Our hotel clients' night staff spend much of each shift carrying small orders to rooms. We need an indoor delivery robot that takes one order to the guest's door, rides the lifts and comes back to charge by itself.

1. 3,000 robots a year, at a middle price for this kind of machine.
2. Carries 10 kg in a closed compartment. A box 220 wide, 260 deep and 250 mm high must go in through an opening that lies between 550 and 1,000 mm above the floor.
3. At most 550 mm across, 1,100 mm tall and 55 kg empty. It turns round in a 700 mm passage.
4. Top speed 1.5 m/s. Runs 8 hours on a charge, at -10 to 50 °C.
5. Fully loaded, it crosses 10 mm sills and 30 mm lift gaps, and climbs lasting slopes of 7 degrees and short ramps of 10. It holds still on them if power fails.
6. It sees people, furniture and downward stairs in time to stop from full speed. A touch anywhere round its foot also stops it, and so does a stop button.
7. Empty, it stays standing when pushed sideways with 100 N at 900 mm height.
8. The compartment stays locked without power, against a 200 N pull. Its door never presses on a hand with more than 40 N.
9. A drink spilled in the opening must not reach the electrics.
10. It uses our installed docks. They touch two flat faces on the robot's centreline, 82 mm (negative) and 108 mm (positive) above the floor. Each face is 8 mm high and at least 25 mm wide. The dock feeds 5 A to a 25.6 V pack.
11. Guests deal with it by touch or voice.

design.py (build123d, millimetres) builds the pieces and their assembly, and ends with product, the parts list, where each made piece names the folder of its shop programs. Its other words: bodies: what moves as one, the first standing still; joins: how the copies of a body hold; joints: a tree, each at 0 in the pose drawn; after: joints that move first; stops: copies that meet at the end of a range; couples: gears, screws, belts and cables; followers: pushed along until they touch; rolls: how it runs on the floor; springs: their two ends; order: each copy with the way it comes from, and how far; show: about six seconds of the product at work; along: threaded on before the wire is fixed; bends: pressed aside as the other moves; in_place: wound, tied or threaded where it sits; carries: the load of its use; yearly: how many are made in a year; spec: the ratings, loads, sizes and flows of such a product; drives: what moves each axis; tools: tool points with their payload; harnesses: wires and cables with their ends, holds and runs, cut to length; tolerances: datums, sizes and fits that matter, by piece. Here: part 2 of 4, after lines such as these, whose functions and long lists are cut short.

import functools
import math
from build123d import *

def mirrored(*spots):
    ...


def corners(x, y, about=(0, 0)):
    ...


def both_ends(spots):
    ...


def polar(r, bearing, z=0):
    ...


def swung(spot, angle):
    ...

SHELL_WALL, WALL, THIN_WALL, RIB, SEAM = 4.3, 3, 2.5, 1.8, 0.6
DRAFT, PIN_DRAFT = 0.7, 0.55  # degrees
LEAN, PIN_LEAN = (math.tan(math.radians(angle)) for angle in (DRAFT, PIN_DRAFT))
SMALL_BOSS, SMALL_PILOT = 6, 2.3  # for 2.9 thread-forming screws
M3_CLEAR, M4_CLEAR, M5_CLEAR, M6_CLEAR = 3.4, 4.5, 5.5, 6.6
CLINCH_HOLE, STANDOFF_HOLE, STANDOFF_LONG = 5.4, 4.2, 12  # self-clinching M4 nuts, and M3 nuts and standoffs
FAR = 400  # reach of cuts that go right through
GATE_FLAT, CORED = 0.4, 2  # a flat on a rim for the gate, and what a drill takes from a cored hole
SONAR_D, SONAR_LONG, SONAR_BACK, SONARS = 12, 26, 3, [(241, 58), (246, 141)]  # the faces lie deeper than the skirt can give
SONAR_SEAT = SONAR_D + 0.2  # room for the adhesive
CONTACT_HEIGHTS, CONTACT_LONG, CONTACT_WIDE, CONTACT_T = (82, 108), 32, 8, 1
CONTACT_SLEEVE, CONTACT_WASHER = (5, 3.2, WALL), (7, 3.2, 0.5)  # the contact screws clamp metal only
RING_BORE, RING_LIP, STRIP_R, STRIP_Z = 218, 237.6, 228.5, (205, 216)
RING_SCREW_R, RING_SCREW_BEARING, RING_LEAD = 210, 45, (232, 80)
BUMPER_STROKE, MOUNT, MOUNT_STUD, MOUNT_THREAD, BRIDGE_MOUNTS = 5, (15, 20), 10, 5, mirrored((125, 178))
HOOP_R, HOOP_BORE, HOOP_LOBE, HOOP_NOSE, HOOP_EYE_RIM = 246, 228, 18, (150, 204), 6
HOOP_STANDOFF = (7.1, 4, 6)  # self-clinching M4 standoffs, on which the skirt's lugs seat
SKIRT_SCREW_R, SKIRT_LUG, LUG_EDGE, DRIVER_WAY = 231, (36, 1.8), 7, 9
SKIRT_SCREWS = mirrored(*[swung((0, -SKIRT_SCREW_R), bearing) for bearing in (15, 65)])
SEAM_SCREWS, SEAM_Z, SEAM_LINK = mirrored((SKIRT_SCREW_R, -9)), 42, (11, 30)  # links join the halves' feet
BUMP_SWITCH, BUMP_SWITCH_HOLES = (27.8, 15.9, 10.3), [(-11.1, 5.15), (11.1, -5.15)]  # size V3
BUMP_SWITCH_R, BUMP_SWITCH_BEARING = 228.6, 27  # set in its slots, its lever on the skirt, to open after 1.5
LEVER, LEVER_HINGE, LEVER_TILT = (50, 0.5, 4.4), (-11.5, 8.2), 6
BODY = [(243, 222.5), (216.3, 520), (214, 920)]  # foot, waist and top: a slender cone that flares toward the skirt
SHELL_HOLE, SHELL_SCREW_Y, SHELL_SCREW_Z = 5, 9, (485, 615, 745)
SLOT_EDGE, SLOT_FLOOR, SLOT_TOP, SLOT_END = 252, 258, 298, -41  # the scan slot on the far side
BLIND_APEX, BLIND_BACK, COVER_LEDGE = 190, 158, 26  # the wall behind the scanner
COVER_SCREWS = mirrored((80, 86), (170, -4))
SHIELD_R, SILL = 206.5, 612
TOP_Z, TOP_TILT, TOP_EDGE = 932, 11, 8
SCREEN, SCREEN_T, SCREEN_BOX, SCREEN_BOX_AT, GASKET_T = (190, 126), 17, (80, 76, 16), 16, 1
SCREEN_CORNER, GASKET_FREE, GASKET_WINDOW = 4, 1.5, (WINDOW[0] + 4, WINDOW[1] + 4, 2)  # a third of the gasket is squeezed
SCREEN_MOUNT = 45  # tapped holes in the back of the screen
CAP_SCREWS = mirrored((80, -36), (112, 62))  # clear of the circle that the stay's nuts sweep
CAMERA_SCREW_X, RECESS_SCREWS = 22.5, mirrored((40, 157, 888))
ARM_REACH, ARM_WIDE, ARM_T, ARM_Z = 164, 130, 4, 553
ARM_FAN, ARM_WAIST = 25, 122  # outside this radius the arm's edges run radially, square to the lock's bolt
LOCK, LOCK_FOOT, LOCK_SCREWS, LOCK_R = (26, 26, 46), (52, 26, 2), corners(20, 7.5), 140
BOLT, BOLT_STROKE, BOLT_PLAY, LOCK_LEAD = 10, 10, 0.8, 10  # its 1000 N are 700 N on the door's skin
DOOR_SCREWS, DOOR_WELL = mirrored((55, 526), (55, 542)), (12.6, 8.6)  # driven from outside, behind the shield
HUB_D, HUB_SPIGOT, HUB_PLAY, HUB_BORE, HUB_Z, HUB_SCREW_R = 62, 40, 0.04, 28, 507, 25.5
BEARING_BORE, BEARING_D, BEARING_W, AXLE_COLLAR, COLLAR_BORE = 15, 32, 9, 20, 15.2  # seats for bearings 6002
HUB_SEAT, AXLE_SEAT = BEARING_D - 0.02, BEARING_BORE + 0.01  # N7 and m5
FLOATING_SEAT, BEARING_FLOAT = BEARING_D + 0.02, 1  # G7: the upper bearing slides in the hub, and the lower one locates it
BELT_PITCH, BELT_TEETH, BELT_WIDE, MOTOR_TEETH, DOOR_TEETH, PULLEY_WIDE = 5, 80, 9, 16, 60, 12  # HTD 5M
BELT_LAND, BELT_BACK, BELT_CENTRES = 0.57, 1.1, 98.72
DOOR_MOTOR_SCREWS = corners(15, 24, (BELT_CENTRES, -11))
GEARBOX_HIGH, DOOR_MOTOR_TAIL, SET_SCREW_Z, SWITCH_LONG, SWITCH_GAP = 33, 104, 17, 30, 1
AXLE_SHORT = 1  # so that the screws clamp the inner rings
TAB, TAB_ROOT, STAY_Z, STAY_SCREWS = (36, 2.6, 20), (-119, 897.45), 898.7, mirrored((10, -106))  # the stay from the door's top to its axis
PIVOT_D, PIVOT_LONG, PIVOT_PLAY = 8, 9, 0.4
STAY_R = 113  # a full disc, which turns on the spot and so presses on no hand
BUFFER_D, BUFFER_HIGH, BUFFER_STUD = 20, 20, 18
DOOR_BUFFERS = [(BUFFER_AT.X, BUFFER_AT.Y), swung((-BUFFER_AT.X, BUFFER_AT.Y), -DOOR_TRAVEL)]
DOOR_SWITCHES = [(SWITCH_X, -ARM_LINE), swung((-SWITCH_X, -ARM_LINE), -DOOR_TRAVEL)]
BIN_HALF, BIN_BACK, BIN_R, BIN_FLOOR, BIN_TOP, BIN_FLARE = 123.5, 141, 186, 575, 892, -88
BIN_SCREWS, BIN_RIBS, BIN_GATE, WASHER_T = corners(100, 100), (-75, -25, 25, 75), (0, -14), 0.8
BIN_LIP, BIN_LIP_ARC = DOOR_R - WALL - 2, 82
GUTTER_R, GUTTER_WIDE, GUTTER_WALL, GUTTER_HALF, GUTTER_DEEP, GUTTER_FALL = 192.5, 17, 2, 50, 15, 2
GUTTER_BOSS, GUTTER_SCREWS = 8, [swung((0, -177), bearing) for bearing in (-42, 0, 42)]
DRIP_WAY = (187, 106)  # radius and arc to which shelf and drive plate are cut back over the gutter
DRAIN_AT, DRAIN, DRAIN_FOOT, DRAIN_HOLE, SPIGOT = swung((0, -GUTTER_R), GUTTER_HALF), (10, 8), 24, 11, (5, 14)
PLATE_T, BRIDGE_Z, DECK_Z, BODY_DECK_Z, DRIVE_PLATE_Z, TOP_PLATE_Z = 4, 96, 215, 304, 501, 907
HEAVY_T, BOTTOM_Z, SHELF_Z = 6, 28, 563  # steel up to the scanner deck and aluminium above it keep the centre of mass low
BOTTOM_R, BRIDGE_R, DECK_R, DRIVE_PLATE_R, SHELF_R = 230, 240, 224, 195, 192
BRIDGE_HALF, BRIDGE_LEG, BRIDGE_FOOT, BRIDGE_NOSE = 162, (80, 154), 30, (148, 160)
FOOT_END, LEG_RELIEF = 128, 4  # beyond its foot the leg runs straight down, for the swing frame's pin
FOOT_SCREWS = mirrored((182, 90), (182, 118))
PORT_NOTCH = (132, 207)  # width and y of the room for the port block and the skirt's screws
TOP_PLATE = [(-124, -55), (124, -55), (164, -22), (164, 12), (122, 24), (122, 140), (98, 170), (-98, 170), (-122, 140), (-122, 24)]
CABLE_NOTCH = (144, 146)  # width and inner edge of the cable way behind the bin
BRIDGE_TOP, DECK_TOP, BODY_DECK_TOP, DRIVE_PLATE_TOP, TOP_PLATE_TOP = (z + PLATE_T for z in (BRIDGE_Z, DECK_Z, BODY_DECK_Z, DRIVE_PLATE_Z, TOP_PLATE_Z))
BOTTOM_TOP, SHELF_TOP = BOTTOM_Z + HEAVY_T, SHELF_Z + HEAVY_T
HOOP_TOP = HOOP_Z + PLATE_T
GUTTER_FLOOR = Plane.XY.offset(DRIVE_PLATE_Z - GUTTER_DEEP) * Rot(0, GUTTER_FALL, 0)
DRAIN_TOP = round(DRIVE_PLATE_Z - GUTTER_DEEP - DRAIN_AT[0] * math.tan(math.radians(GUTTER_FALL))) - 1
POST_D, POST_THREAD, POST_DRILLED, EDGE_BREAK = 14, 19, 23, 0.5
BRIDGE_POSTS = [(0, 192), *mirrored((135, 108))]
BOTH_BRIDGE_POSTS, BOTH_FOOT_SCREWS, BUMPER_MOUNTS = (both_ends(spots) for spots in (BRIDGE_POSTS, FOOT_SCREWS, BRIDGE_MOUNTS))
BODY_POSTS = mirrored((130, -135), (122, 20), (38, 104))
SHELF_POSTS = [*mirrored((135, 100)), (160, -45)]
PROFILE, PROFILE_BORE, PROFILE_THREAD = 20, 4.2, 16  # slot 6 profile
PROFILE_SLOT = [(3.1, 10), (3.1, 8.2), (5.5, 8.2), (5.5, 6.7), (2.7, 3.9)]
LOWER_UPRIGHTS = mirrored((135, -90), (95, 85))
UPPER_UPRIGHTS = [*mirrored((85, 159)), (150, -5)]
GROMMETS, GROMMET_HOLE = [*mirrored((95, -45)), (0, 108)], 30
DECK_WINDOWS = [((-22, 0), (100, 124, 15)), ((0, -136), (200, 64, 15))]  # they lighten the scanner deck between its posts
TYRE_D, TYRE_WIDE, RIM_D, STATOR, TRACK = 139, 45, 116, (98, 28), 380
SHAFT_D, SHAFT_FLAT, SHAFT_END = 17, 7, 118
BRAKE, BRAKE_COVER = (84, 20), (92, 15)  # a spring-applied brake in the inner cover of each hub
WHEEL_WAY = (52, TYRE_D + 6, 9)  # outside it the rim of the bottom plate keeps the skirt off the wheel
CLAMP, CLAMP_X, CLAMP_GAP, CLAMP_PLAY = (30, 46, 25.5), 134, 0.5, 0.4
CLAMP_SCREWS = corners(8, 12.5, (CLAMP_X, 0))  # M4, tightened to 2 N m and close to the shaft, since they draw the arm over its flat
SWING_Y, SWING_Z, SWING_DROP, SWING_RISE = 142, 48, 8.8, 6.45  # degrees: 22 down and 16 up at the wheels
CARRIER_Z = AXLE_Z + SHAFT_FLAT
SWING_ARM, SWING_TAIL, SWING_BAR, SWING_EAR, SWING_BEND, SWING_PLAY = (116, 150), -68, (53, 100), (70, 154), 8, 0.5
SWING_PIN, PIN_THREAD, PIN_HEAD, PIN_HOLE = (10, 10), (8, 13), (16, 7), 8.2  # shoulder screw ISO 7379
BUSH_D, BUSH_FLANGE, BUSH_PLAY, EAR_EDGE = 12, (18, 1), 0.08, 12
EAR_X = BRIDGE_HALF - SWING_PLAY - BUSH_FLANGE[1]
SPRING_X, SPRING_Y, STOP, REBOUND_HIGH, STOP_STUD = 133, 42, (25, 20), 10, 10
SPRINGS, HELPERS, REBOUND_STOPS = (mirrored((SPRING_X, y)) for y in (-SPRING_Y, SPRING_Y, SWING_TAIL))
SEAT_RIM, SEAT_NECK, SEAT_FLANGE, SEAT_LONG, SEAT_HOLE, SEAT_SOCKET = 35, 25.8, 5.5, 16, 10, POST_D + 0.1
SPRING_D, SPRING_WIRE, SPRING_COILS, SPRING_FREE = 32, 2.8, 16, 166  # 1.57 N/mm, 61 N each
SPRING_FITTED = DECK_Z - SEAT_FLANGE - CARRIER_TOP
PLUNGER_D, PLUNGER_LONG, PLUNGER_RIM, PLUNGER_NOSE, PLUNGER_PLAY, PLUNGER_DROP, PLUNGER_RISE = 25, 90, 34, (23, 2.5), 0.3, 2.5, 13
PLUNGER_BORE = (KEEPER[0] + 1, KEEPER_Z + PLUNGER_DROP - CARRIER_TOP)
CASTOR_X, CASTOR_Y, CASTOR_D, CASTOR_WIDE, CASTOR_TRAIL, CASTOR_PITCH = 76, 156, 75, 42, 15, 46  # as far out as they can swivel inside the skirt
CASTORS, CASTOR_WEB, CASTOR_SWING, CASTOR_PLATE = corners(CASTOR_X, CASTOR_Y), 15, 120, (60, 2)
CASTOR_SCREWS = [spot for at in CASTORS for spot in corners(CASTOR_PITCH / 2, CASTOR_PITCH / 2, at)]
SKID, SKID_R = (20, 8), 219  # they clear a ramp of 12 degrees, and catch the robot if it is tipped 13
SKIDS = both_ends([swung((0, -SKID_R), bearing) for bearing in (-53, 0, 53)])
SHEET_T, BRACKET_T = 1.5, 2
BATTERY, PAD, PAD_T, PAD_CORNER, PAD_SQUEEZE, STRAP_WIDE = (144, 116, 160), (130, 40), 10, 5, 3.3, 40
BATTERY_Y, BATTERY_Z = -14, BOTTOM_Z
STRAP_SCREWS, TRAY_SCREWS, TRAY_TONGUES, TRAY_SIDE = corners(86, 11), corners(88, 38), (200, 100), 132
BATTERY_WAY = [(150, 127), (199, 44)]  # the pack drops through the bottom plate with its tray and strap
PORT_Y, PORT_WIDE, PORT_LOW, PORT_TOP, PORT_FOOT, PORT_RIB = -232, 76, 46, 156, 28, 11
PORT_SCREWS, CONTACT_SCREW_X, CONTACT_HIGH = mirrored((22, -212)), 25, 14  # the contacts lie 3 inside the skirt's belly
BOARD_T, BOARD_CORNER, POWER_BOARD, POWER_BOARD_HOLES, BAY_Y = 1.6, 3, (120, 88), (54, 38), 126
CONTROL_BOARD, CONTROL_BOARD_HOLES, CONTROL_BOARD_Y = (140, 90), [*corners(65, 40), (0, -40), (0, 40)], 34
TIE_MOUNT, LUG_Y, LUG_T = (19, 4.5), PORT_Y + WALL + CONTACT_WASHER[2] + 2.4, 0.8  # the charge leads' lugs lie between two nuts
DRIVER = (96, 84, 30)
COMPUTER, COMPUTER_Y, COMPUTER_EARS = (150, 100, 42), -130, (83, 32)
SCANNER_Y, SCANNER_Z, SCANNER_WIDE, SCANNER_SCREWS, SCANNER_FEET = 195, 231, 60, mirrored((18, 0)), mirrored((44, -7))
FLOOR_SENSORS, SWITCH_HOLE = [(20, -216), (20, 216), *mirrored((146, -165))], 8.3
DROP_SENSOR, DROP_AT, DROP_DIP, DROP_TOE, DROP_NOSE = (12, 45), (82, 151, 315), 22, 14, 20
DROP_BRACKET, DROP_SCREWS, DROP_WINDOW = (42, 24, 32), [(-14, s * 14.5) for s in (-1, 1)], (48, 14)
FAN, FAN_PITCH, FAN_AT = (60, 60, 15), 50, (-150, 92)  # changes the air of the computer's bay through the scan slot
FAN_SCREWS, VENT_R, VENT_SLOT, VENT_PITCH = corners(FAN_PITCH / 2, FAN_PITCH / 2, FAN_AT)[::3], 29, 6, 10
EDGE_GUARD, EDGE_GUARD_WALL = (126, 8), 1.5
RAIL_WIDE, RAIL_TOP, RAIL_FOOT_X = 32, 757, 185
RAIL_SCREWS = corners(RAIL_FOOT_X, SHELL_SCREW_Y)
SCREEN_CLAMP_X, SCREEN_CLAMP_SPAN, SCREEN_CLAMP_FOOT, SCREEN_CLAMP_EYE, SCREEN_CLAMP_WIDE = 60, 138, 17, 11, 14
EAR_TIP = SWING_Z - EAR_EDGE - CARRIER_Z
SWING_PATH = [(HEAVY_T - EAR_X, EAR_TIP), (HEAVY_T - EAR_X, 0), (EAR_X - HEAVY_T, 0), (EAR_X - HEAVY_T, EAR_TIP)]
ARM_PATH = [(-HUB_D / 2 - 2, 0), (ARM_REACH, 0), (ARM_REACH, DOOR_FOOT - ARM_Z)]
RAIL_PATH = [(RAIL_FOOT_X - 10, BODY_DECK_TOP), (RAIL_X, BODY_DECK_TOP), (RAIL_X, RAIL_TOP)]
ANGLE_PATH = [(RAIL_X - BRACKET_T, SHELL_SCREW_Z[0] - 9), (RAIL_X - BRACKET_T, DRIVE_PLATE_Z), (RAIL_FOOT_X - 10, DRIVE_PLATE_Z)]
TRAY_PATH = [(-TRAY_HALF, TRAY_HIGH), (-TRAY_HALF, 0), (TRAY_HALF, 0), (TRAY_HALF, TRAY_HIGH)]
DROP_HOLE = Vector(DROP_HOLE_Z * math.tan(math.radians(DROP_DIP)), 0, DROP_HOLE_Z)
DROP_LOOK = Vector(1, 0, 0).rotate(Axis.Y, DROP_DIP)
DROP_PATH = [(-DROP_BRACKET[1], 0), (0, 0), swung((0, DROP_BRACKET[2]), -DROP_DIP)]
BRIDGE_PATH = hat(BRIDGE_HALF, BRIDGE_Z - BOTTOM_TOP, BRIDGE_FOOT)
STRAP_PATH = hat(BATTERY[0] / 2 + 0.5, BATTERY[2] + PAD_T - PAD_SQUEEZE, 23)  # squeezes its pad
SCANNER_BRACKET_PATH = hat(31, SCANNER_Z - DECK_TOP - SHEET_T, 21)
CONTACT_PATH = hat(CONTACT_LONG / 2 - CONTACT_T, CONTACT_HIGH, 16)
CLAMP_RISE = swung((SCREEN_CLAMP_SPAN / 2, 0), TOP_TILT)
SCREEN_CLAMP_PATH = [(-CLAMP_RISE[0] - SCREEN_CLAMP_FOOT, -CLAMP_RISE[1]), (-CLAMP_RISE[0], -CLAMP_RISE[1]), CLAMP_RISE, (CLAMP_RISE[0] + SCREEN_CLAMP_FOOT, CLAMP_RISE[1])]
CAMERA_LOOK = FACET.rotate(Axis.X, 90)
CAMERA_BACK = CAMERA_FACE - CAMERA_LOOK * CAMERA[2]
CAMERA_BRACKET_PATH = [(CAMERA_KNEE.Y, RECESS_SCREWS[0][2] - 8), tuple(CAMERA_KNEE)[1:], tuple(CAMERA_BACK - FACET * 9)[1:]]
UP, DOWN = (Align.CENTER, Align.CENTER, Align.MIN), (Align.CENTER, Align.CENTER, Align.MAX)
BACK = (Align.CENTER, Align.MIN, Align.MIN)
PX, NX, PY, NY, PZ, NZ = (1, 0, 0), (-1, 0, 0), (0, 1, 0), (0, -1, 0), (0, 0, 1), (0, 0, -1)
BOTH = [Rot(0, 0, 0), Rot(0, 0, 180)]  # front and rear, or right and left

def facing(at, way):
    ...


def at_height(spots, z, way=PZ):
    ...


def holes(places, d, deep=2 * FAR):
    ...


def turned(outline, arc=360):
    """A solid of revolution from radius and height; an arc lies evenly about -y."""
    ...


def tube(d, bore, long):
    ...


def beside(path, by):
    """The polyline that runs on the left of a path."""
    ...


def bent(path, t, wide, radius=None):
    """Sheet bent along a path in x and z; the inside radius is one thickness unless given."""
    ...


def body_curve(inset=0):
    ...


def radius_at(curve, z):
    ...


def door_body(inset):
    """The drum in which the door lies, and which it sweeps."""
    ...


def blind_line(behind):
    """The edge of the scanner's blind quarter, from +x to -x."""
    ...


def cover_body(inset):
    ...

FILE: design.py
def make_scanner_cover():
    low, high = SLOT_EDGE + 1, BODY_DECK_Z - 2.5
    r_low, r_high = (radius_at(body_curve(), z) - SHELL_WALL - 1 for z in (low, high))
    deep = SLOT_FLOOR - DECK_TOP
    with BuildPart() as wall:
        with BuildSketch(Plane.XY.offset(low)):
            Polygon(*blind_line(0), *blind_line(WALL)[::-1], align=None)
        with BuildSketch(Plane.XY.offset(high)):
            Polygon(*blind_line((high - low) * LEAN), *blind_line(WALL - (high - low) * LEAN)[::-1], align=None)
        loft(ruled=True)
        add(turned([(0, low), (r_low - 0.5, low), (r_high, high), (0, high)]), mode=Mode.INTERSECT)
    with BuildPart() as under_front_shell:
        add(tube(2 * FAR, 2 * r_low, FAR))
        split(bisect_by=Plane.XZ.offset(-SEAM / 2))
    with BuildPart() as cover:
        add(cover_body(0))
        add(cover_body(WALL), mode=Mode.SUBTRACT)
        add(under_front_shell.part, mode=Mode.SUBTRACT)
        with BuildSketch():
            Polygon(*blind_line(COVER_LEDGE), (0, -2 * FAR), align=None)
            with Locations((0, SCANNER_Y)):
                RectangleRounded(SCANNER_WIDE + 2, SCANNER_WIDE + 2, 7)
        extrude(amount=FAR, mode=Mode.SUBTRACT)
        add(wall.part)
        with Locations(*at_height(COVER_SCREWS, DECK_TOP)):  # screw wells
            Cone(7, 7.7, deep - 1, align=UP)
        with Locations(*at_height(COVER_SCREWS, DECK_TOP + WALL)):
            Cone(4.8, 5.5, deep, align=UP, mode=Mode.SUBTRACT)
        holes(COVER_SCREWS, M4_CLEAR + 0.5)
        split(bisect_by=Plane.XZ.offset(GATE_FLAT - BODY[0][0]))
    return cover.part


def bin_body(grow):
    """The bin's room, grown on every side; its walls flare toward the door."""
    low, high = BIN_FLOOR - grow, BIN_TOP + 40
    with BuildPart() as body:
        for z in (low, high):
            out = grow + (z - BIN_FLOOR) * LEAN
            side = [(BIN_HALF + 60, BIN_FLARE - 120), (BIN_HALF + 60, BIN_FLARE - 60), (BIN_HALF, BIN_FLARE), (BIN_HALF, BIN_BACK)]
            with BuildSketch(Plane.XY.offset(z)) as plan:
                Polygon(*beside(side + [(-x, y) for x, y in side[::-1]], -out), align=None)
                fillet(plan.vertices().group_by(Axis.Y)[-1], 10 + out)
        loft(ruled=True)
        add(turned([(0, low), (BIN_R + grow, low), (BIN_R + grow + (high - low) * LEAN, high), (0, high)]), mode=Mode.INTERSECT)
    return body.part


def bin_mouth():
    with BuildPart() as opening:
        with BuildSketch(Plane.XZ.offset(-BIN_FLARE + 30)) as mouth:
            Polygon((-136, SILL), (136, SILL), (143, TOP_Z), (-143, TOP_Z), align=None)
            fillet(mouth.vertices().group_by(Axis.Y)[0], 8)
        extrude(amount=FAR)
    return opening.part


def make_bin():
    under = BIN_FLOOR - THIN_WALL
    with BuildPart() as liner:
        add(bin_body(THIN_WALL))
        add(bin_body(0), mode=Mode.SUBTRACT)
        add(door_body(2 * WALL), mode=Mode.INTERSECT)  # the door passes over the rim
        add(bin_mouth(), mode=Mode.SUBTRACT)
        add(turned([(BIN_R + 1.5, SILL), (BIN_LIP, SILL), (BIN_LIP - 0.1, SILL - 2), (BIN_R + 1.5, SILL - 2.3)], BIN_LIP_ARC))
        with BuildSketch(Plane.XY.offset(under)):  # ribs and feet stand on the shelf
            with Locations(*[(x, -10) for x in BIN_RIBS]):
                Rectangle(RIB, 280)
            with Locations(*BIN_SCREWS):
                Circle(4.5)
            with Locations(BIN_GATE):
                Circle(2.2)
        extrude(amount=SHELF_TOP - under, taper=1)
        holes(BIN_SCREWS, M4_CLEAR + 0.5, BIN_FLOOR + 1)
    return liner.part


def gutter_body(inset):
    with BuildPart() as body:
        with BuildSketch(Plane.XY.offset(DRIVE_PLATE_Z)):
            SlotArc(Edge.make_three_point_arc(*(polar(GUTTER_R, s * GUTTER_HALF) for s in (-1, 0, 1))), GUTTER_WIDE - 2 * inset)
        extrude(amount=-2 * GUTTER_DEEP, taper=1)
        split(bisect_by=Plane(GUTTER_FLOOR).offset(inset))
    return body.part


def make_gutter():
    """It hangs under the drive plate's edge, and its floor falls toward the spigot."""
    bore, long = SPIGOT
    with BuildPart() as gutter:
        add(gutter_body(0))
        with BuildSketch(Plane.XY.offset(DRIVE_PLATE_Z)):  # screw bosses, each on a rib
            for x, y in GUTTER_SCREWS:
                with Locations(Location((x, y), math.degrees(math.atan2(y, x)))):
                    Circle(SMALL_BOSS / 2 + 0.2)
                    Rectangle(8.5, THIN_WALL, align=(Align.MIN, Align.CENTER))
        extrude(amount=-GUTTER_BOSS, taper=1)
        with Locations((*DRAIN_AT, DRAIN_TOP - long)):
            Cone(DRAIN[1] / 2 - (long + 2) * LEAN, DRAIN[1] / 2, long + 2, align=UP)
            Cone(bore / 2, bore / 2 + 2 * long * PIN_LEAN, 2 * long, align=UP, mode=Mode.SUBTRACT)
        add(gutter_body(GUTTER_WALL), mode=Mode.SUBTRACT)
        holes(at_height(GUTTER_SCREWS, DRIVE_PLATE_Z), SMALL_PILOT, GUTTER_BOSS)
    return gutter.part


def port_moulding():
    """It hangs by its foot on the bumper hoop, and its ribs bear on the hoop's edge against the dock."""
    inner, back, toe = PORT_Y + WALL, PORT_Y + PORT_RIB, PORT_Y + PORT_FOOT
    with BuildPart() as block:
        with BuildSketch(Plane.XZ.offset(-PORT_Y)):
            with Locations((0, PORT_LOW)):
                RectangleRounded(PORT_WIDE, PORT_TOP - PORT_LOW, 12, align=(Align.CENTER, Align.MIN))
        extrude(amount=-WALL)
        with BuildSketch(Plane.XZ.offset(-inner)):  # foot
            with Locations((0, HOOP_TOP - (back - inner) * PIN_LEAN)):
                Rectangle(PORT_WIDE, WALL, align=(Align.CENTER, Align.MIN))
        extrude(amount=inner - toe, taper=PIN_DRAFT)
        with BuildPart() as gussets:
            with BuildSketch(Plane.XZ.offset(-inner)):
                with Locations(*mirrored((PORT_WIDE / 2 - 2, PORT_TOP / 2))):
                    Rectangle(2.2, PORT_TOP)
            extrude(amount=-PORT_FOOT, taper=DRAFT)
            with BuildSketch(Plane.YZ):
                Polygon((inner, PORT_LOW + 12), (inner + 2, PORT_LOW + 13), (back, BRIDGE_TOP), (back, HOOP_TOP + 1), (toe - 1, HOOP_TOP + 1),
                        (inner + 2, PORT_TOP - 13), (inner, PORT_TOP - 12), align=None)
            extrude(amount=PORT_WIDE, both=True, mode=Mode.INTERSECT)
        for r, z in SONARS:  # sleeves for the ultrasonic sensors
            with Locations(facing((0, inner, z), PY)):
                Cone(SONAR_D / 2 + 2.3, SONAR_D / 2 + 2, SONAR_LONG - r - inner, align=UP)
            with Locations(facing((0, PORT_Y, z), PY)):
                Cone((SONAR_D - CORED) / 2, SONAR_D / 2 - 0.2, SONAR_LONG, align=UP, mode=Mode.SUBTRACT)
        holes([facing(at, PY) for z in CONTACT_HEIGHTS for at in mirrored((CONTACT_SCREW_X, inner, z))], CONTACT_SLEEVE[0] + 0.2)
    return block.part


def make_port_block():
    with BuildPart() as block:
        add(port_moulding())
        holes([facing((0, PORT_Y, z), PY) for _, z in SONARS], SONAR_SEAT)
        holes(at_height(PORT_SCREWS, HOOP_TOP), SHELL_HOLE, WALL)
    return block.part


# Chassis

def bay_holes(y):
    return corners(*POWER_BOARD_HOLES, (0, y))


def at_battery(spots):
    return [(x, BATTERY_Y + y) for x, y in spots]


def make_bottom_plate():
    with BuildPart() as plate:
        with BuildSketch() as outline:
            Circle(BOTTOM_R)
            with Locations(*CASTORS):
                Circle(CASTOR_SWING / 2, mode=Mode.SUBTRACT)
            with Locations(*corners(CASTOR_X + 12, CASTOR_Y + 42)):
                Circle(44, mode=Mode.SUBTRACT)
            fillet([v for v in outline.vertices() if Vector(v).length > BOTTOM_R - 0.1 and abs(v.Y) > CASTOR_Y], 4)
            with Locations(*mirrored((TRACK / 2, 0))):
                RectangleRounded(*WHEEL_WAY, mode=Mode.SUBTRACT)
            with Locations(*mirrored(((TRACK - TYRE_WIDE) / 2, 0))):
                RectangleRounded(2 * BRAKE_COVER[1] + 7, BRAKE_COVER[0] + 6, 4, mode=Mode.SUBTRACT)
            with Locations(*mirrored((CLAMP_X + 10, 0))):  # the wheels are changed through these
                RectangleRounded(CLAMP[0] + 24, CLAMP[1] + 8, 4, mode=Mode.SUBTRACT)
            with Locations(*both_ends(SKIRT_SCREWS[2:] + SEAM_SCREWS)):
                Circle(DRIVER_WAY / 2, mode=Mode.SUBTRACT)
            with Locations((0, BATTERY_Y)):
                for size in BATTERY_WAY:
                    RectangleRounded(*size, 2, mode=Mode.SUBTRACT)
        extrude(amount=HEAVY_T)
        holes(BOTH_FOOT_SCREWS + REBOUND_STOPS + SKIDS, 6)
        holes(FLOOR_SENSORS, SWITCH_HOLE)
        holes([DRAIN_AT], DRAIN_HOLE)
        holes(at_battery(TRAY_SCREWS), 4)
    return plate.part


def bump_switches():
    """The two on the door side; the left one lies on its other face."""
    return [Rot(0, 0, s * BUMP_SWITCH_BEARING) * Location(Plane((0, -BUMP_SWITCH_R, BRIDGE_TOP + BUMP_SWITCH[2] / 2), x_dir=(s, 0, 0), z_dir=(0, 0, -s))) for s in (-1, 1)]


def bump_switch_screws():
    return [tuple((side * at * Pos(hole)).position)[:2] for side in BOTH for at in bump_switches() for hole in BUMP_SWITCH_HOLES]


def make_castor_bridge():
    """A hat section: its legs take the castors' blows into the bottom plate, and its rim backs the skirt."""
    (y0, y1), flat, high = BRIDGE_LEG, BRIDGE_HALF - PLATE_T, BRIDGE_Z - BOTTOM_TOP
    with BuildPart() as bridge:
        with BuildSketch(Plane.XY.offset(high)) as nose:
            side = [(flat, y1), BRIDGE_NOSE, (BRIDGE_NOSE[0], FAR)]
            Polygon(*side, *[(-x, y) for x, y in side[::-1]], align=None)
            Circle(BRIDGE_R, mode=Mode.INTERSECT)
            with Locations((0, PORT_NOTCH[1])):
                Rectangle(PORT_NOTCH[0], FAR, align=BACK[:2], mode=Mode.SUBTRACT)
            fillet(nose.vertices().filter_by_position(Axis.Y, y1 + 1, FAR), 3)
        extrude(amount=PLATE_T)
        with Locations((0, (y0 + FOOT_END) / 2)):
            add(bent(BRIDGE_PATH, PLATE_T, FOOT_END - y0))
        with Locations((0, (FOOT_END + y1) / 2)):
            tips = mirrored((BRIDGE_HALF, SWING_Z - EAR_EDGE - BOTTOM_TOP))
            add(bent([tips[0], *BRIDGE_PATH[2:4], tips[1]], PLATE_T, y1 - FOOT_END))
        with BuildSketch(Plane.YZ):
            with Locations((FOOT_END + LEG_RELIEF / 2, 0)):
                SlotCenterToCenter(5 * PLATE_T, LEG_RELIEF, rotation=90)
        extrude(amount=FAR, both=True, mode=Mode.SUBTRACT)
        with BuildSketch():
            with Locations(*[Location((x, y), 90 - math.copysign(BUMP_SWITCH_BEARING, x)) for x, y in bump_switch_screws()[4:]]):
                SlotCenterToCenter(2, PLATE_T)
        extrude(amount=FAR, mode=Mode.SUBTRACT)
        holes(BRIDGE_POSTS, M6_CLEAR)
        holes(FOOT_SCREWS, M6_CLEAR + 0.9)
        holes(CASTOR_SCREWS[8:], M5_CLEAR)
        holes(bay_holes(BAY_Y), STANDOFF_HOLE)
        holes(BRIDGE_MOUNTS, 4)
        holes([swung(DRAIN_AT, 180)], DRAIN_HOLE)
        holes([facing((0, SWING_Y, SWING_Z - BOTTOM_TOP), PX)], PIN_HOLE)
    return bridge.part


def make_bumper_hoop():
    eyes = both_ends(BRIDGE_POSTS[:1])
    with BuildPart() as hoop:
        with BuildSketch() as outline:
            Circle(HOOP_R)
            Circle(HOOP_BORE, mode=Mode.SUBTRACT)
            for x, y in BUMPER_MOUNTS + both_ends(SKIRT_SCREWS[2:]):
                with Locations(Location((x, y), math.degrees(math.atan2(y, x))) * Pos(HOOP_LOBE / 2, 0)):
                    SlotCenterToCenter(HOOP_LOBE, HOOP_LOBE)
            with PolarLocations(HOOP_NOSE[1], 2, 90):
                RectangleRounded(60, HOOP_NOSE[0], 6, align=(Align.MIN, Align.CENTER))
            with Locations(*eyes):
                Circle(POST_D / 2 + BUMPER_STROKE + HOOP_EYE_RIM)
            Circle(HOOP_R, mode=Mode.INTERSECT)
            with PolarLocations(-PORT_Y - PORT_RIB, 2, 90):
                RectangleRounded(60, PORT_WIDE + 4, 2, align=(Align.MIN, Align.CENTER), mode=Mode.SUBTRACT)
            fillet([v for v in outline.vertices() if abs(abs(v.Y) - HOOP_NOSE[1]) < 0.01 and abs(v.X) < PORT_WIDE / 2], 4)
        extrude(amount=PLATE_T)
        holes(eyes, POST_D + 2 * BUMPER_STROKE)
        holes(BUMPER_MOUNTS, M4_CLEAR)
        holes(both_ends(SKIRT_SCREWS), HOOP_STANDOFF[0])
        holes(both_ends(PORT_SCREWS), CLINCH_HOLE)
    return hoop.part


def make_seam_link():
    with BuildPart() as link:
        add(case((*SEAM_LINK, PLATE_T), 4))
        holes([(0, s * SEAM_SCREWS[0][1]) for s in (-1, 1)], 4)
    return link.part


def ring_screws():
    return [swung((0, -RING_SCREW_R), RING_SCREW_BEARING + 90 * k) for k in range(4)]


def at_scanner(spots):
    return [(x, SCANNER_Y + y) for x, y in spots]


def make_scanner_deck():
    with BuildPart() as deck:
        with BuildSketch():
            Circle(DECK_R)
            for at, size in DECK_WINDOWS:
                with Locations(at):
                    RectangleRounded(*size, mode=Mode.SUBTRACT)
        extrude(amount=PLATE_T)
        holes(SPRINGS + HELPERS + BOTH_BRIDGE_POSTS + BODY_POSTS, M6_CLEAR)
        holes([DRAIN_AT], DRAIN_HOLE)
        holes(at_scanner(SCANNER_SCREWS), 9)  # with the skirt off, a key reaches the scanner's screws
        holes(GROMMETS, GROMMET_HOLE)
        holes(ring_screws() + COVER_SCREWS + at_scanner(SCANNER_FEET), 4)
    return deck.part


def computer_screws():
    return corners(*COMPUTER_EARS, (0, COMPUTER_Y))


def control_board_screws():
    return [(x, CONTROL_BOARD_Y + y) for x, y in CONTROL_BOARD_HOLES]


def drop_brackets():
    """Each has its bend at the origin, and looks along x."""
    return [Pos(x, y, BODY_DECK_TOP) * Rot(0, 0, 90 - math.copysign(DROP_TOE, x)) * Pos(-(DROP_HOLE + DROP_LOOK * DROP_NOSE).X, 0) for x, y, _ in mirrored(DROP_AT)]


def drop_screws():
    return [tuple((at * Pos(hole)).position)[:2] for at in drop_brackets() for hole in DROP_SCREWS]


def make_drop_sensor_bracket():
    with BuildPart() as bracket:
        add(bent(DROP_PATH, BRACKET_T, DROP_BRACKET[0]))
        holes(DROP_SCREWS, M4_CLEAR, 2 * BRACKET_T)
        holes([facing(DROP_HOLE, DROP_LOOK)], DROP_SENSOR[0] + 0.3, 2 * BRACKET_T)
    return bracket.part


def make_body_deck():
    with BuildPart() as deck:
        with BuildSketch():
            Circle(DECK_R)
            with Locations((0, SCANNER_Y + 20)):  # with the rear shell off, the scanner lifts out here to be changed or shimmed
                RectangleRounded(SCANNER_WIDE + 8, SCANNER_WIDE + 56, 8, mode=Mode.SUBTRACT)
            for row in range(-2 * VENT_PITCH, VENT_R, VENT_PITCH):  # air inlet under the fan, and outlet opposite
                with Locations(*mirrored((FAN_AT[0], FAN_AT[1] + row))):
                    SlotOverall(2 * round(math.sqrt(VENT_R ** 2 - row ** 2)) - 4, VENT_SLOT, mode=Mode.SUBTRACT)
            for x, y, _ in mirrored(DROP_AT):  # the drop sensors look through these, and out of the scan slot
                with Locations(Location((x, y), 90 - math.copysign(DROP_TOE, x)) * Pos(DROP_WINDOW[0] / 2 - 6, 0)):
                    SlotOverall(*DROP_WINDOW, mode=Mode.SUBTRACT)
        extrude(amount=PLATE_T)
        holes([DRAIN_AT], DRAIN_HOLE)
        holes(BODY_POSTS, M6_CLEAR)
        holes(LOWER_UPRIGHTS, M5_CLEAR)
        holes(GROMMETS, GROMMET_HOLE)
        holes(computer_screws() + RAIL_SCREWS + FAN_SCREWS + drop_screws(), CLINCH_HOLE)
        holes(control_board_screws(), STANDOFF_HOLE)
    return deck.part


def tapped_ends(long):
    """M6 holes in both ends of a post."""
    with Locations(facing((0, 0, 0), PZ), facing((0, 0, long), NZ)):
        add(turned([(0, 0), (3, 0), (3, POST_THREAD), (2.5, POST_THREAD), (2.5, POST_DRILLED), (0, POST_DRILLED + 1.5)]), mode=Mode.SUBTRACT)


def post(long):
    with BuildPart() as bar:
        Cylinder(POST_D / 2, long, align=UP)
        chamfer(bar.edges().filter_by(GeomType.CIRCLE), EDGE_BREAK)
        tapped_ends(long)
    return bar.part


def make_bridge_post():
    return post(DECK_Z - BRIDGE_TOP)


def make_body_post():
    return post(BODY_DECK_Z - DECK_TOP)


def make_shelf_post():
    return post(SHELF_Z - DRIVE_PLATE_TOP)


def make_spring_seat():
    with BuildPart() as seat:
        Cylinder(SEAT_RIM / 2, SEAT_FLANGE, align=UP)
        Cylinder(SEAT_NECK / 2, SEAT_LONG, align=UP)
        holes([(0, 0, SEAT_LONG)], SEAT_SOCKET, SEAT_LONG - SEAT_FLANGE)
        chamfer(seat.edges().group_by(Axis.Z)[-1], EDGE_BREAK)
        holes([(0, 0)], SEAT_HOLE)
    return seat.part


def make_spring_plunger():
    """It slides on its post, and hangs on the keeper under the post when the wheels drop."""
    with BuildPart() as plunger:
        Cylinder(PLUNGER_NOSE[0] / 2, PLUNGER_NOSE[1], align=UP)
        with Locations((0, 0, PLUNGER_NOSE[1])):
            Cylinder(PLUNGER_RIM / 2, SEAT_FLANGE - PLUNGER_NOSE[1], align=UP)
            Cylinder(PLUNGER_D / 2, PLUNGER_LONG - PLUNGER_NOSE[1], align=UP)
        chamfer([plunger.edges().sort_by(Axis.Z)[k] for k in (0, -1)], EDGE_BREAK)
        holes([(0, 0)], POST_D + PLUNGER_PLAY)
        holes([(0, 0)], *PLUNGER_BORE)
    return plunger.part


def make_suspension_spring():
    return tube(SPRING_D, SPRING_D - 2 * SPRING_WIRE, SPRING_FITTED)


def make_swing_frame():
    """Two arms and the bar between them, which passes ahead of the battery; an ear is bent down for each pivot."""
    (inner, outer), (y0, y1), flat = SWING_ARM, SWING_EAR, EAR_X - HEAVY_T - SWING_BEND
    with BuildPart() as swing:
        with BuildSketch() as arms:
            side = [(outer, SWING_TAIL), (outer, CLAMP[1] / 2 + 5), (flat, SWING_BAR[0]), (flat, y0)]
            Polygon(*side, *[(-x, y) for x, y in side[::-1]], align=None)
            with Locations((0, SWING_BAR[0] - FAR / 2)):
                RectangleRounded(2 * inner, FAR, 16, mode=Mode.SUBTRACT)
            fillet(arms.vertices().group_by(Axis.Y)[0], 8)
        extrude(amount=HEAVY_T)
        with Locations((0, (y0 + y1) / 2)):
            add(bent(SWING_PATH, HEAVY_T, y1 - y0, SWING_BEND))
        with BuildSketch():  # room for the castors
            with Locations((0, SWING_BAR[1] + FAR / 2)):
                RectangleRounded(2 * inner + 24, FAR, 25)
        extrude(amount=HEAVY_T, mode=Mode.SUBTRACT)
        with BuildSketch(Plane.YZ):  # the ears clear the bottom plate at both ends of the travel
            Polygon((y0, EAR_TIP), (SWING_Y - 4, EAR_TIP), (y0, EAR_TIP + 11), align=None)
            Polygon((SWING_Y + 4, EAR_TIP), (y1, EAR_TIP), (y1, EAR_TIP + 6), align=None)
        extrude(amount=FAR, both=True, mode=Mode.SUBTRACT)
        holes([facing((0, SWING_Y, SWING_Z - CARRIER_Z), PX)], BUSH_D)
        holes(mirrored(*CLAMP_SCREWS), 4)
        holes(SPRINGS, 6)
    return swing.part


def make_axle_clamp():
    """The motor's shaft lies in a 90 degree vee, clear of the slot's walls and floor."""
    wall, apex = SHAFT_D / 2 + CLAMP_PLAY, SHAFT_D / math.sqrt(2)
    side = [(wall, SHAFT_D), (wall, wall - apex), (apex - wall, -wall)]
    with BuildPart() as clamp:
        with BuildSketch(Plane.YZ.offset(CLAMP_X)) as section:
            with Locations((0, SHAFT_FLAT - CLAMP_GAP)):
                Rectangle(*CLAMP[1:], align=(Align.CENTER, Align.MAX))
            Polygon(*side[::-1], *[(-y, z) for y, z in side], align=None, mode=Mode.SUBTRACT)
            fillet(section.vertices(), 1.5)
        extrude(amount=CLAMP[0] / 2, both=True)
        holes(CLAMP_SCREWS, M4_CLEAR)
    return clamp.part


def make_battery_tray():
    with BuildPart() as tray:
        add(bent(TRAY_PATH, BRACKET_T, TRAY_SIDE))
        add(case((*TRAY_TONGUES[::-1], BRACKET_T), 4))
        holes([(y, x) for x, y in TRAY_SCREWS], M4_CLEAR)
        holes([(y, x) for x, y in STRAP_SCREWS], M4_CLEAR + 0.7)
    return tray.part


def make_battery_strap():
    with BuildPart() as strap:
        add(bent(STRAP_PATH, BRACKET_T, STRAP_WIDE))
        holes(STRAP_SCREWS, CLINCH_HOLE)
    return strap.part


def make_battery_pad():
    with BuildPart() as pad:
        with BuildSketch():
            RectangleRounded(*PAD, PAD_CORNER)
        extrude(amount=PAD_T)
    return pad.part


def make_charging_contact():
    with BuildPart() as contact:
        add(bent(CONTACT_PATH, CONTACT_T, CONTACT_WIDE))
        holes(mirrored((CONTACT_SCREW_X, 0)), M3_CLEAR + 0.4)
    return contact.part


def make_scanner_bracket():
    with BuildPart() as bracket:
        add(bent(SCANNER_BRACKET_PATH, SHEET_T, 40))
        holes([(x, y - SCANNER_FEET[0][1]) for x, y in SCANNER_SCREWS], M3_CLEAR)
        holes([(x, 0) for x, _ in SCANNER_FEET], M4_CLEAR + 0.7)
    return bracket.part


def bare_board(size, screws):
    with BuildPart() as board:
        with BuildSketch():
            RectangleRounded(*size, BOARD_CORNER)
        extrude(amount=BOARD_T)
        holes(screws, 3.2)
    return board.part

def make_power_board():
    return bare_board(POWER_BOARD, bay_holes(0))


def make_control_board():
    return bare_board(CONTROL_BOARD, CONTROL_BOARD_HOLES)


# Upper frame

def upright(long):
    with BuildPart() as bar:
        with BuildSketch():
            RectangleRounded(PROFILE, PROFILE, 1.5)
            Circle(PROFILE_BORE / 2, mode=Mode.SUBTRACT)
            with PolarLocations(0, 4):
                Polygon(*PROFILE_SLOT[::-1], *[(-x, y) for x, y in PROFILE_SLOT], align=None, mode=Mode.SUBTRACT)
        extrude(amount=long)
        holes([(0, 0, 0), (0, 0, long)], 5, PROFILE_THREAD)
    return bar.part


def make_lower_upright():
    return upright(DRIVE_PLATE_Z - BODY_DECK_TOP)


def make_upper_upright():
    return upright(TOP_PLATE_Z - SHELF_TOP)


def cable_notch():
    with Locations((0, CABLE_NOTCH[1])):
        RectangleRounded(CABLE_NOTCH[0], 100, 8, align=(Align.CENTER, Align.MIN), mode=Mode.SUBTRACT)


def drip_way():
    r, arc = DRIP_WAY
    add(turned([(r, -FAR), (FAR, -FAR), (FAR, FAR), (r, FAR)], arc), mode=Mode.SUBTRACT)


def lock_place():
    """Behind the edge of the shut door's arm; the bolt's bevel looks the way the door opens."""
    return Rot(0, 0, -ARM_FAN) * Pos(-BOLT / 2 - BOLT_PLAY, -LOCK_R, DRIVE_PLATE_TOP)


def make_drive_plate():
    with BuildPart() as plate:
        with BuildSketch():
            Circle(DRIVE_PLATE_R)
            cable_notch()
            with Locations(*DOOR_MOTOR_SCREWS):  # the motor slides to tighten the belt
                SlotCenterToCenter(3, M4_CLEAR, mode=Mode.SUBTRACT)
        extrude(amount=PLATE_T)
        drip_way()
        holes([(BELT_CENTRES, 0)], 17)
        holes([lock_place()], LOCK_LEAD)
        holes([lock_place() * Pos(at) for at in LOCK_SCREWS], CLINCH_HOLE)
        holes(GUTTER_SCREWS, 4)
        holes([(0, 0), *SHELF_POSTS, *DOOR_BUFFERS], M6_CLEAR)
        holes(LOWER_UPRIGHTS + RAIL_SCREWS, M5_CLEAR)
        holes(DOOR_SWITCHES, SWITCH_HOLE)
        holes(UPPER_UPRIGHTS, 15)  # the socket reaches the uprights' nuts through these
    return plate.part


def make_bin_shelf():
    with BuildPart() as shelf:
        with BuildSketch():
            Circle(SHELF_R)
            cable_notch()
        extrude(amount=HEAVY_T)
        drip_way()
        holes([(0, 0), *SHELF_POSTS], M6_CLEAR)
        holes(UPPER_UPRIGHTS, M5_CLEAR)
        holes(BIN_SCREWS, CLINCH_HOLE)
        holes([BIN_GATE], 6)  # clears the stub of the bin's sprue
    return shelf.part


def make_top_plate():
    with BuildPart() as plate:
        with BuildSketch() as outline:
            Polygon(*TOP_PLATE, align=None)
            fillet(outline.vertices(), 6)
            cable_notch()
        extrude(amount=PLATE_T)
        holes(UPPER_UPRIGHTS, M5_CLEAR)
        holes(CAP_SCREWS, M4_CLEAR + 0.7)
        holes([(0, 0)], CLINCH_HOLE)
    return plate.part


def make_side_rail():
    with BuildPart() as rail:
        add(bent(RAIL_PATH, BRACKET_T, RAIL_WIDE))
        holes(at_height(RAIL_SCREWS[1::2], BODY_DECK_TOP), M5_CLEAR)
        for z, d in zip(SHELL_SCREW_Z, (M5_CLEAR, CLINCH_HOLE, CLINCH_HOLE)):
            holes([facing((0, s * SHELL_SCREW_Y, z), PX) for s in (-1, 1)], d)
    return rail.part


def make_rail_angle():
    with BuildPart() as angle:
        add(bent(ANGLE_PATH, BRACKET_T, RAIL_WIDE))
        holes(at_height(RAIL_SCREWS[1::2], DRIVE_PLATE_Z) + [facing((0, s * SHELL_SCREW_Y, SHELL_SCREW_Z[0]), PX) for s in (-1, 1)], CLINCH_HOLE)
    return angle.part


def make_screen_clamp():
    with BuildPart() as clamp:
        add(bent(SCREEN_CLAMP_PATH, SHEET_T, SCREEN_CLAMP_WIDE))
        holes(mirrored((CLAMP_RISE[0] + SCREEN_CLAMP_EYE, 0)), M3_CLEAR + 0.4)
        holes([Rot(0, -TOP_TILT, 0) * Pos(at) for at in mirrored((SCREEN_MOUNT, 0, 0))], M3_CLEAR, 5)
    return clamp.part


def make_screen_gasket():
    with BuildPart() as gasket:
        with BuildSketch():
            RectangleRounded(*SCREEN, SCREEN_CORNER)
            RectangleRounded(*GASKET_WINDOW, mode=Mode.SUBTRACT)
        extrude(amount=GASKET_FREE)
    return gasket.part


def make_camera_bracket():
    with BuildPart() as bracket:
        add(bent(CAMERA_BRACKET_PATH, SHEET_T, 2 * RECESS_SCREWS[1][0] + 14))
        holes([facing((y, x, z), PX) for x, y, z in RECESS_SCREWS], M3_CLEAR, 5)
        holes([facing((CAMERA_BACK.Y, s * CAMERA_SCREW_X, CAMERA_BACK.Z), (CAMERA_LOOK.Y, 0, CAMERA_LOOK.Z)) for s in (-1, 1)], M3_CLEAR, 5)
    return bracket.part


# Door drive

def hub_screws():
    return [swung((HUB_SCREW_R, 0), 45 + 90 * k) for k in range(4)]


def make_door_arm():
    with BuildPart() as arm:
        add(bent(ARM_PATH, ARM_T, ARM_WIDE))
        with BuildSketch() as plan:
            side = [(ARM_PATH[0][0] + 1, -HUB_D / 2), swung((ARM_WAIST, 0), -ARM_FAN),
                    (ARM_WIDE / 2 / math.tan(math.radians(ARM_FAN)), -ARM_WIDE / 2), (FAR, -ARM_WIDE / 2)]
            Polygon(*side, *[(x, -y) for x, y in side[::-1]], align=None)
            fillet(plan.vertices().group_by(Axis.X)[0], 20)
        extrude(amount=FAR, both=True, mode=Mode.INTERSECT)
        holes([(0, 0)], HUB_SPIGOT + 0.3)
        holes(hub_screws(), M4_CLEAR)
        holes([facing((ARM_REACH, x, z - ARM_Z), PX) for x, z in DOOR_SCREWS], 4, 10)
    return arm.part


def make_door_stay():
    with BuildPart() as stay:
        Cylinder(STAY_R, SHEET_T, align=UP)
        holes([(0, 0)], PIVOT_D + PIVOT_PLAY)
        holes(STAY_SCREWS, STANDOFF_HOLE)
    return stay.part


def make_door_hub():
    long = ARM_Z + ARM_T - HUB_Z
    with BuildPart() as hub:
        Cylinder((HUB_SPIGOT - HUB_PLAY) / 2, long, align=UP)
        with Locations((0, 0, PULLEY_WIDE)):
            Cylinder(HUB_D / 2, ARM_Z - HUB_Z - PULLEY_WIDE, align=UP)
        holes([(0, 0)], HUB_BORE)
        holes([(0, 0, 0)], HUB_SEAT, BEARING_W)
        holes([(0, 0, long)], FLOATING_SEAT, BEARING_W + BEARING_FLOAT)
        chamfer(hub.edges().group_by(Axis.Z)[0] + hub.edges().group_by(Axis.Z)[-1], EDGE_BREAK)
        holes(hub_screws(), M4_CLEAR)
    return hub.part


def make_door_axle():
    long = SHELF_Z - DRIVE_PLATE_TOP - AXLE_SHORT
    with BuildPart() as axle:
        Cylinder(AXLE_SEAT / 2, long, align=UP)
        chamfer(axle.edges().sort_by(Axis.Z)[-1], EDGE_BREAK)
        Cylinder(AXLE_COLLAR / 2, HUB_Z - DRIVE_PLATE_TOP, align=UP)
        tapped_ends(long)
    return axle.part


def make_axle_collar():
    return tube(AXLE_COLLAR, COLLAR_BORE, SHELF_Z - ARM_Z - ARM_T)


def make_bearing_spacer():
    return tube(AXLE_COLLAR, COLLAR_BORE, ARM_Z + ARM_T - HUB_Z - 2 * BEARING_W)


# Bought units, by their outside

def make_hub_motor_stator():
    """Along z from the tyre's middle: the wound core, and the shaft with its flat."""
    reach = TRACK / 2 - SHAFT_END
    with BuildPart() as stator:
        Cylinder(STATOR[0] / 2, STATOR[1])
        Cylinder(SHAFT_D / 2, reach, align=UP)
        chamfer(stator.edges().sort_by(Axis.Z)[-1], 0.8)
        with Locations((0, SHAFT_FLAT, TYRE_WIDE / 2 + BRAKE_COVER[1] + 2)):
            Box(SHAFT_D, SHAFT_D, reach, align=BACK, mode=Mode.SUBTRACT)
    return stator.part


def make_wheel_brake():
    """Magnet, springs and armature on the fixed shaft; the lining turns with the cover."""
    with BuildPart() as brake:
        with Locations((0, 0, STATOR[1] / 2)):
            add(tube(BRAKE[0], SHAFT_D, BRAKE[1]))
    return brake.part


def make_hub_motor_rotor():
    with BuildPart() as rotor:
        Cylinder(RIM_D / 2, TYRE_WIDE)
        chamfer(rotor.edges().filter_by(GeomType.CIRCLE), 1)
        Cylinder(BRAKE_COVER[0] / 2, TYRE_WIDE / 2 + BRAKE_COVER[1], align=UP)
        fillet(rotor.edges().sort_by(Axis.Z)[-1], 3)
        Cylinder(STATOR[0] / 2 + 0.5, STATOR[1] + 0.4, mode=Mode.SUBTRACT)
        Cylinder(BRAKE[0] / 2 + 0.5, STATOR[1] / 2 + BRAKE[1] + 0.5, align=UP, mode=Mode.SUBTRACT)
        Cylinder(SHAFT_D / 2 + 0.03, TYRE_WIDE, align=UP, mode=Mode.SUBTRACT)
        holes([polar(RIM_D / 2 - 6, 60 * k, s * TYRE_WIDE / 2) for k in range(6) for s in (-1, 1)], 7, 2)  # the covers' screws
    return rotor.part


def make_tyre():
    with BuildPart() as tyre:
        Cylinder(TYRE_D / 2, TYRE_WIDE)
        fillet(tyre.edges().filter_by(GeomType.CIRCLE), 7)
        holes([(0, 0)], RIM_D)
        with Locations((0, 0, -8), (0, 0, 6)):  # tread grooves
            add(tube(TYRE_D + 2, TYRE_D - 4, 2), mode=Mode.SUBTRACT)
    return tyre.part


def make_swing_bush():
    with BuildPart() as bush:
        Cylinder(BUSH_D / 2, HEAVY_T, align=DOWN)
        Cylinder(BUSH_FLANGE[0] / 2, BUSH_FLANGE[1], align=UP)
        holes([(0, 0)], SWING_PIN[0] + BUSH_PLAY)
    return bush.part


def make_swing_pin():
    with BuildPart() as pin:
        Cylinder(PIN_THREAD[0] / 2, PIN_THREAD[1], align=DOWN)
        Cylinder(SWING_PIN[0] / 2, SWING_PIN[1], align=UP)
        with Locations((0, 0, SWING_PIN[1])):
            Cylinder(PIN_HEAD[0] / 2, PIN_HEAD[1], align=UP)
        chamfer([pin.edges().sort_by(Axis.Z)[k] for k in (0, -1)], 0.8)
        with BuildSketch(Plane.XY.offset(SWING_PIN[1] + PIN_HEAD[1])):
            RegularPolygon(2.5, 6, major_radius=False)
        extrude(amount=-4, mode=Mode.SUBTRACT)
    return pin.part


def studded(d, high):
    """A buffer or a glide, on an M6 stud."""
    with BuildPart() as stop:
        Cylinder(d / 2, high, align=UP)
        Cylinder(3, STOP_STUD, align=DOWN)
    return stop.part


def make_skid():
    with BuildPart() as skid:
        add(studded(*SKID))
        fillet(skid.edges().sort_by(Axis.Z)[-1], 2)
    return skid.part


def make_bumper_mount():
    with BuildPart() as bobbin:
        Cylinder(MOUNT[0] / 2, MOUNT[1], align=UP)
        Cylinder(2, MOUNT_STUD, align=DOWN)
        holes([(0, 0, MOUNT[1])], 4, MOUNT_THREAD)
    return bobbin.part


def make_bump_switch():
    with BuildPart() as switch:
        add(case(BUMP_SWITCH, 1, Align.CENTER))
        with Locations(*[(*LEVER_HINGE, s * (BUMP_SWITCH[2] / 2 - 1.2)) for s in (-1, 1)]):
            Box(3, 2.4, 2.4)  # ears for the lever's pin
        holes([LEVER_HINGE], 1.5, BUMP_SWITCH[2] / 2 - 1)
        holes(BUMP_SWITCH_HOLES, 3.1)
    return switch.part


def make_bump_switch_lever():
    with BuildPart() as lever:
        with Locations(Location(LEVER_HINGE, LEVER_TILT)):
            Cylinder(0.7, BUMP_SWITCH[2] - 2.2)
            with Locations((LEVER[0] / 2, 0.65)):
                Box(*LEVER)
            with Locations(facing((18, 0.65, 0), NY)):
                Cylinder(1.5, 2.5, align=UP)  # plunger
    return lever.part


def make_castor_mount():
    with BuildPart() as mount:
        with BuildSketch():
            RectangleRounded(CASTOR_PLATE[0], CASTOR_PLATE[0], 5)
        extrude(amount=-CASTOR_PLATE[1])
        holes(corners(CASTOR_PITCH / 2, CASTOR_PITCH / 2), 6)
        Cylinder(21, 11, align=DOWN)  # ball race
        Cylinder(5, 38, align=DOWN)
    return mount.part


def make_castor_hood():
    axle = (CASTOR_TRAIL, CASTOR_D / 2 - BRIDGE_Z)
    with BuildPart() as hood:
        with BuildSketch(Plane.XZ):
            with Locations(axle):
                Circle(CASTOR_D / 2 + 3)
                Rectangle(FAR, FAR, rotation=35, align=(Align.CENTER, Align.MAX), mode=Mode.SUBTRACT)
                Circle(0.3 * CASTOR_D)
        extrude(amount=CASTOR_WIDE / 2 - 0.5, both=True)
        with Locations((0, 0, -11.1)):
            Cylinder(9.5, 32, align=DOWN)
        with Locations(*[facing((axle[0], s * CASTOR_WEB / 2, axle[1]), (0, s, 0)) for s in (-1, 1)]):
            Cylinder(CASTOR_D / 2 + 1, CASTOR_WIDE, align=UP, mode=Mode.SUBTRACT)
        holes([(0, 0)], 10.1, 38.2)
        holes([facing((axle[0], 0, axle[1]), PY)], 8.1)
    return hood.part


def make_castor_wheel_pair():
    with BuildPart() as pair:
        with Locations(*[facing((0, s * (CASTOR_WEB / 2 + 0.2), 0), (0, s, 0)) for s in (-1, 1)]):
            Cylinder(CASTOR_D / 2, (CASTOR_WIDE - CASTOR_WEB) / 2 - 0.2, align=UP)
        fillet(pair.edges().filter_by(GeomType.CIRCLE), 2.5)
        holes([facing((0, s * CASTOR_WIDE / 2, 0), PY) for s in (-1, 1)], 0.72 * CASTOR_D, 1.5)
        Cylinder(4, CASTOR_WIDE, rotation=(90, 0, 0))
    return pair.part


def case(size, r, align=UP):
    with BuildPart() as box:
        Box(*size, align=align)
        fillet(box.edges().filter_by(Axis.Z), r)
    return box.part


def make_battery():
    with BuildPart() as pack:
        add(case(BATTERY, 6))
        fillet(pack.edges().group_by(Axis.Z)[-1], 3)
    return pack.part


def make_wheel_driver():
    with BuildPart() as driver:
        add(case((2 * POWER_BOARD_HOLES[0] + 8, DRIVER[1], BOARD_T), 3))
        add(case(DRIVER, 3))
        with Locations((0, 0, DRIVER[2])):
            with GridLocations(7, 0, 11, 1):
                Box(4, FAR, 10, mode=Mode.SUBTRACT)  # fins
        holes(corners(*POWER_BOARD_HOLES), M3_CLEAR)
    return driver.part


def make_navigation_computer():
    with BuildPart() as computer:
        add(case((2 * COMPUTER_EARS[0] + 14, 2 * COMPUTER_EARS[1] + 16, BRACKET_T), 4))
        add(case(COMPUTER, 4))
        with Locations(*mirrored((52, 0, COMPUTER[2]))):
            with GridLocations(7, 0, 5, 1):
                Box(4, FAR, 16, mode=Mode.SUBTRACT)  # fins
        holes(corners(*COMPUTER_EARS), M4_CLEAR)
    return computer.part


def make_fan():
    with BuildPart() as fan:
        add(case(FAN, 4))
        holes([(0, 0)], 57)
        holes(corners(FAN_PITCH / 2, FAN_PITCH / 2), M4_CLEAR)
        Cylinder(14.5, 14.5, align=UP)
        with PolarLocations(21.5, 4, 45):
            Box(16, 4, 2.4, align=UP)
        with Locations((0, 0, 8.5)):
            with PolarLocations(19.5, 7):
                Box(14, 14, 1, rotation=(40, 0, 0))
    return fan.part


def make_laser_scanner():
    with BuildPart() as scanner:
        add(case((SCANNER_WIDE, SCANNER_WIDE, 30), 6))
        Cylinder(SCANNER_WIDE / 2 - 1, 70, align=UP)
        fillet(scanner.edges().sort_by(Axis.Z)[-1], 4)
        holes(SCANNER_SCREWS, 3, 6)
    return scanner.part


def make_ultrasonic_sensor():
    with BuildPart() as sensor:
        Cylinder(SONAR_D / 2, SONAR_LONG, align=DOWN)
        chamfer(sensor.edges().sort_by(Axis.Z)[-1], 0.8)
        with Locations((0, 0, -SONAR_LONG)):
            Cylinder(SONAR_D / 2 + 2, SONAR_BACK, align=DOWN)
    return sensor.part


def make_led_strip():
    low, high = [(STRIP_R - (DECK_TOP - z) * LEAN, z) for z in STRIP_Z]
    with BuildPart() as strip:
        add(turned([low, (low[0] + 0.5, low[1]), (high[0] + 0.5, high[1]), high], 174))
        middle = sum(STRIP_Z) / 2  # one unbroken line of phosphor over chips 2 apart
        add(turned([(STRIP_R + 0.2, middle - 3), (STRIP_R + 1.8, middle - 1.5), (STRIP_R + 1.8, middle + 1.5), (STRIP_R + 0.2, middle + 3)], 174))
    return strip.part


def make_grommet():
    r = GROMMET_HOLE / 2
    return turned([(r - 3, -3), (r - 0.5, -3), (r + 1, 0), (r, 0), (r, PLATE_T), (r + 3.5, PLATE_T), (r + 3.5, PLATE_T + 2), (r - 3, PLATE_T + 2)])


def make_edge_guard():
    (long, deep), wall = EDGE_GUARD, EDGE_GUARD_WALL
    with BuildPart() as guard:
        with BuildSketch(Plane.YZ):
            with Locations((wall - deep / 2, PLATE_T / 2)):
                RectangleRounded(deep, PLATE_T + 2 * wall, 1.4)
            Rectangle(deep, PLATE_T, align=(Align.MAX, Align.MIN), mode=Mode.SUBTRACT)
        extrude(amount=long / 2, both=True)
    return guard.part


def make_tie_mount():
    with BuildPart() as base:
        add([case((TIE_MOUNT[0], TIE_MOUNT[0], 1.8), 2), case((9, 9, TIE_MOUNT[1]), 1)])
        with Locations((0, 0, 1.8)):
            Box(4.2, 10, 1.5, align=UP, mode=Mode.SUBTRACT)
    return base.part


def make_door_motor():
    with BuildPart() as motor:
        with Locations((0, -11)):
            add(case((40, 58, GEARBOX_HIGH), 3, DOWN))
        Cylinder(6.5, 1, align=UP)
        with Locations(facing((0, -40, -GEARBOX_HIGH / 2), NY)):
            Cylinder(15.75, 52, align=UP)
            Cylinder(14, DOOR_MOTOR_TAIL - 40, align=UP)  # Hall encoder
        holes([(0, 0)], 8.1)
        holes([(x - BELT_CENTRES, y) for x, y in DOOR_MOTOR_SCREWS], 4, 6)
    return motor.part


def make_door_motor_shaft():
    with BuildPart() as shaft:
        with Locations((0, 0, -GEARBOX_HIGH)):
            Cylinder(4, GEARBOX_HIGH + 30, align=UP)
        chamfer(shaft.edges().filter_by(GeomType.CIRCLE), 0.4)
        with Locations((-7, 0, 3)):
            Box(8, 8, 30, align=UP, mode=Mode.SUBTRACT)  # flat for the set screw
    return shaft.part


def pitch_radius(teeth):
    return teeth * BELT_PITCH / math.tau


def toothed(teeth):
    r = pitch_radius(teeth) - BELT_LAND
    with BuildPart() as wheel:
        with BuildSketch():
            Circle(r)
            with PolarLocations(r, teeth):
                SlotOverall(4.4, 3.3, mode=Mode.SUBTRACT)
        extrude(amount=PULLEY_WIDE)
    return wheel.part


def make_motor_pulley():
    """On a friction hub, which slips at 38 N on the stay's tab, under the worm's rating: a hand can push the unlocked door back."""
    with BuildPart() as pulley:
        add(toothed(MOTOR_TEETH))
        with Locations((0, 0, -1), (0, 0, PULLEY_WIDE)):
            Cylinder(14, 1, align=UP)
        with Locations((0, 0, PULLEY_WIDE + 1)):
            Cylinder(10, 8, align=UP)  # hub
        with Locations((0, 0, PULLEY_WIDE + 9)):
            Cone(12.5, 11, 3, align=UP)  # disc springs
        with BuildSketch(Plane.XY.offset(PULLEY_WIDE + 12)):
            RegularPolygon(9, 6, major_radius=False)  # setting nut
        extrude(amount=5)
        holes([(0, 0)], 8)
        holes([facing((-8, 0, SET_SCREW_Z), PX)], 4, 6)
    return pulley.part


def make_door_pulley():
    with BuildPart() as pulley:
        add(toothed(DOOR_TEETH))
        holes([(0, 0)], HUB_SPIGOT)
        holes(hub_screws(), 4)
    return pulley.part


def make_door_belt():
    """The belt's band round both pulleys; its teeth lie in their grooves"""
    slant = math.degrees(math.acos((pitch_radius(DOOR_TEETH) - pitch_radius(MOTOR_TEETH)) / BELT_CENTRES))
    with BuildPart() as belt:
        with BuildSketch():
            for out, mode in ((BELT_BACK, Mode.ADD), (-BELT_LAND, Mode.SUBTRACT)):
                large, small = pitch_radius(DOOR_TEETH) + out, pitch_radius(MOTOR_TEETH) + out
                (x0, y0), (x1, y1) = swung((large, 0), slant), swung((small, 0), slant)
                with BuildLine():
                    round_door = ThreePointArc((x0, y0), (-large, 0), (x0, -y0))
                    round_motor = ThreePointArc((BELT_CENTRES + x1, -y1), (BELT_CENTRES + small, 0), (BELT_CENTRES + x1, y1))
                    Line(round_door @ 1, round_motor @ 0)
                    Line(round_motor @ 1, round_door @ 0)
                make_face(mode=mode)
        extrude(amount=BELT_WIDE / 2, both=True)
    return belt.part


def make_bearing_inner_ring():
    return tube(20.4, BEARING_BORE, BEARING_W)


def make_bearing_outer_ring():
    return tube(BEARING_D, 20.5, BEARING_W)


def make_door_buffer():
    with BuildPart() as buffer:
        Cylinder(BUFFER_D / 2, BUFFER_HIGH, align=UP)
        Cylinder(3, BUFFER_STUD, align=DOWN)
        holes([(0, 0, BUFFER_HIGH)], 6, 6)
    return buffer.part
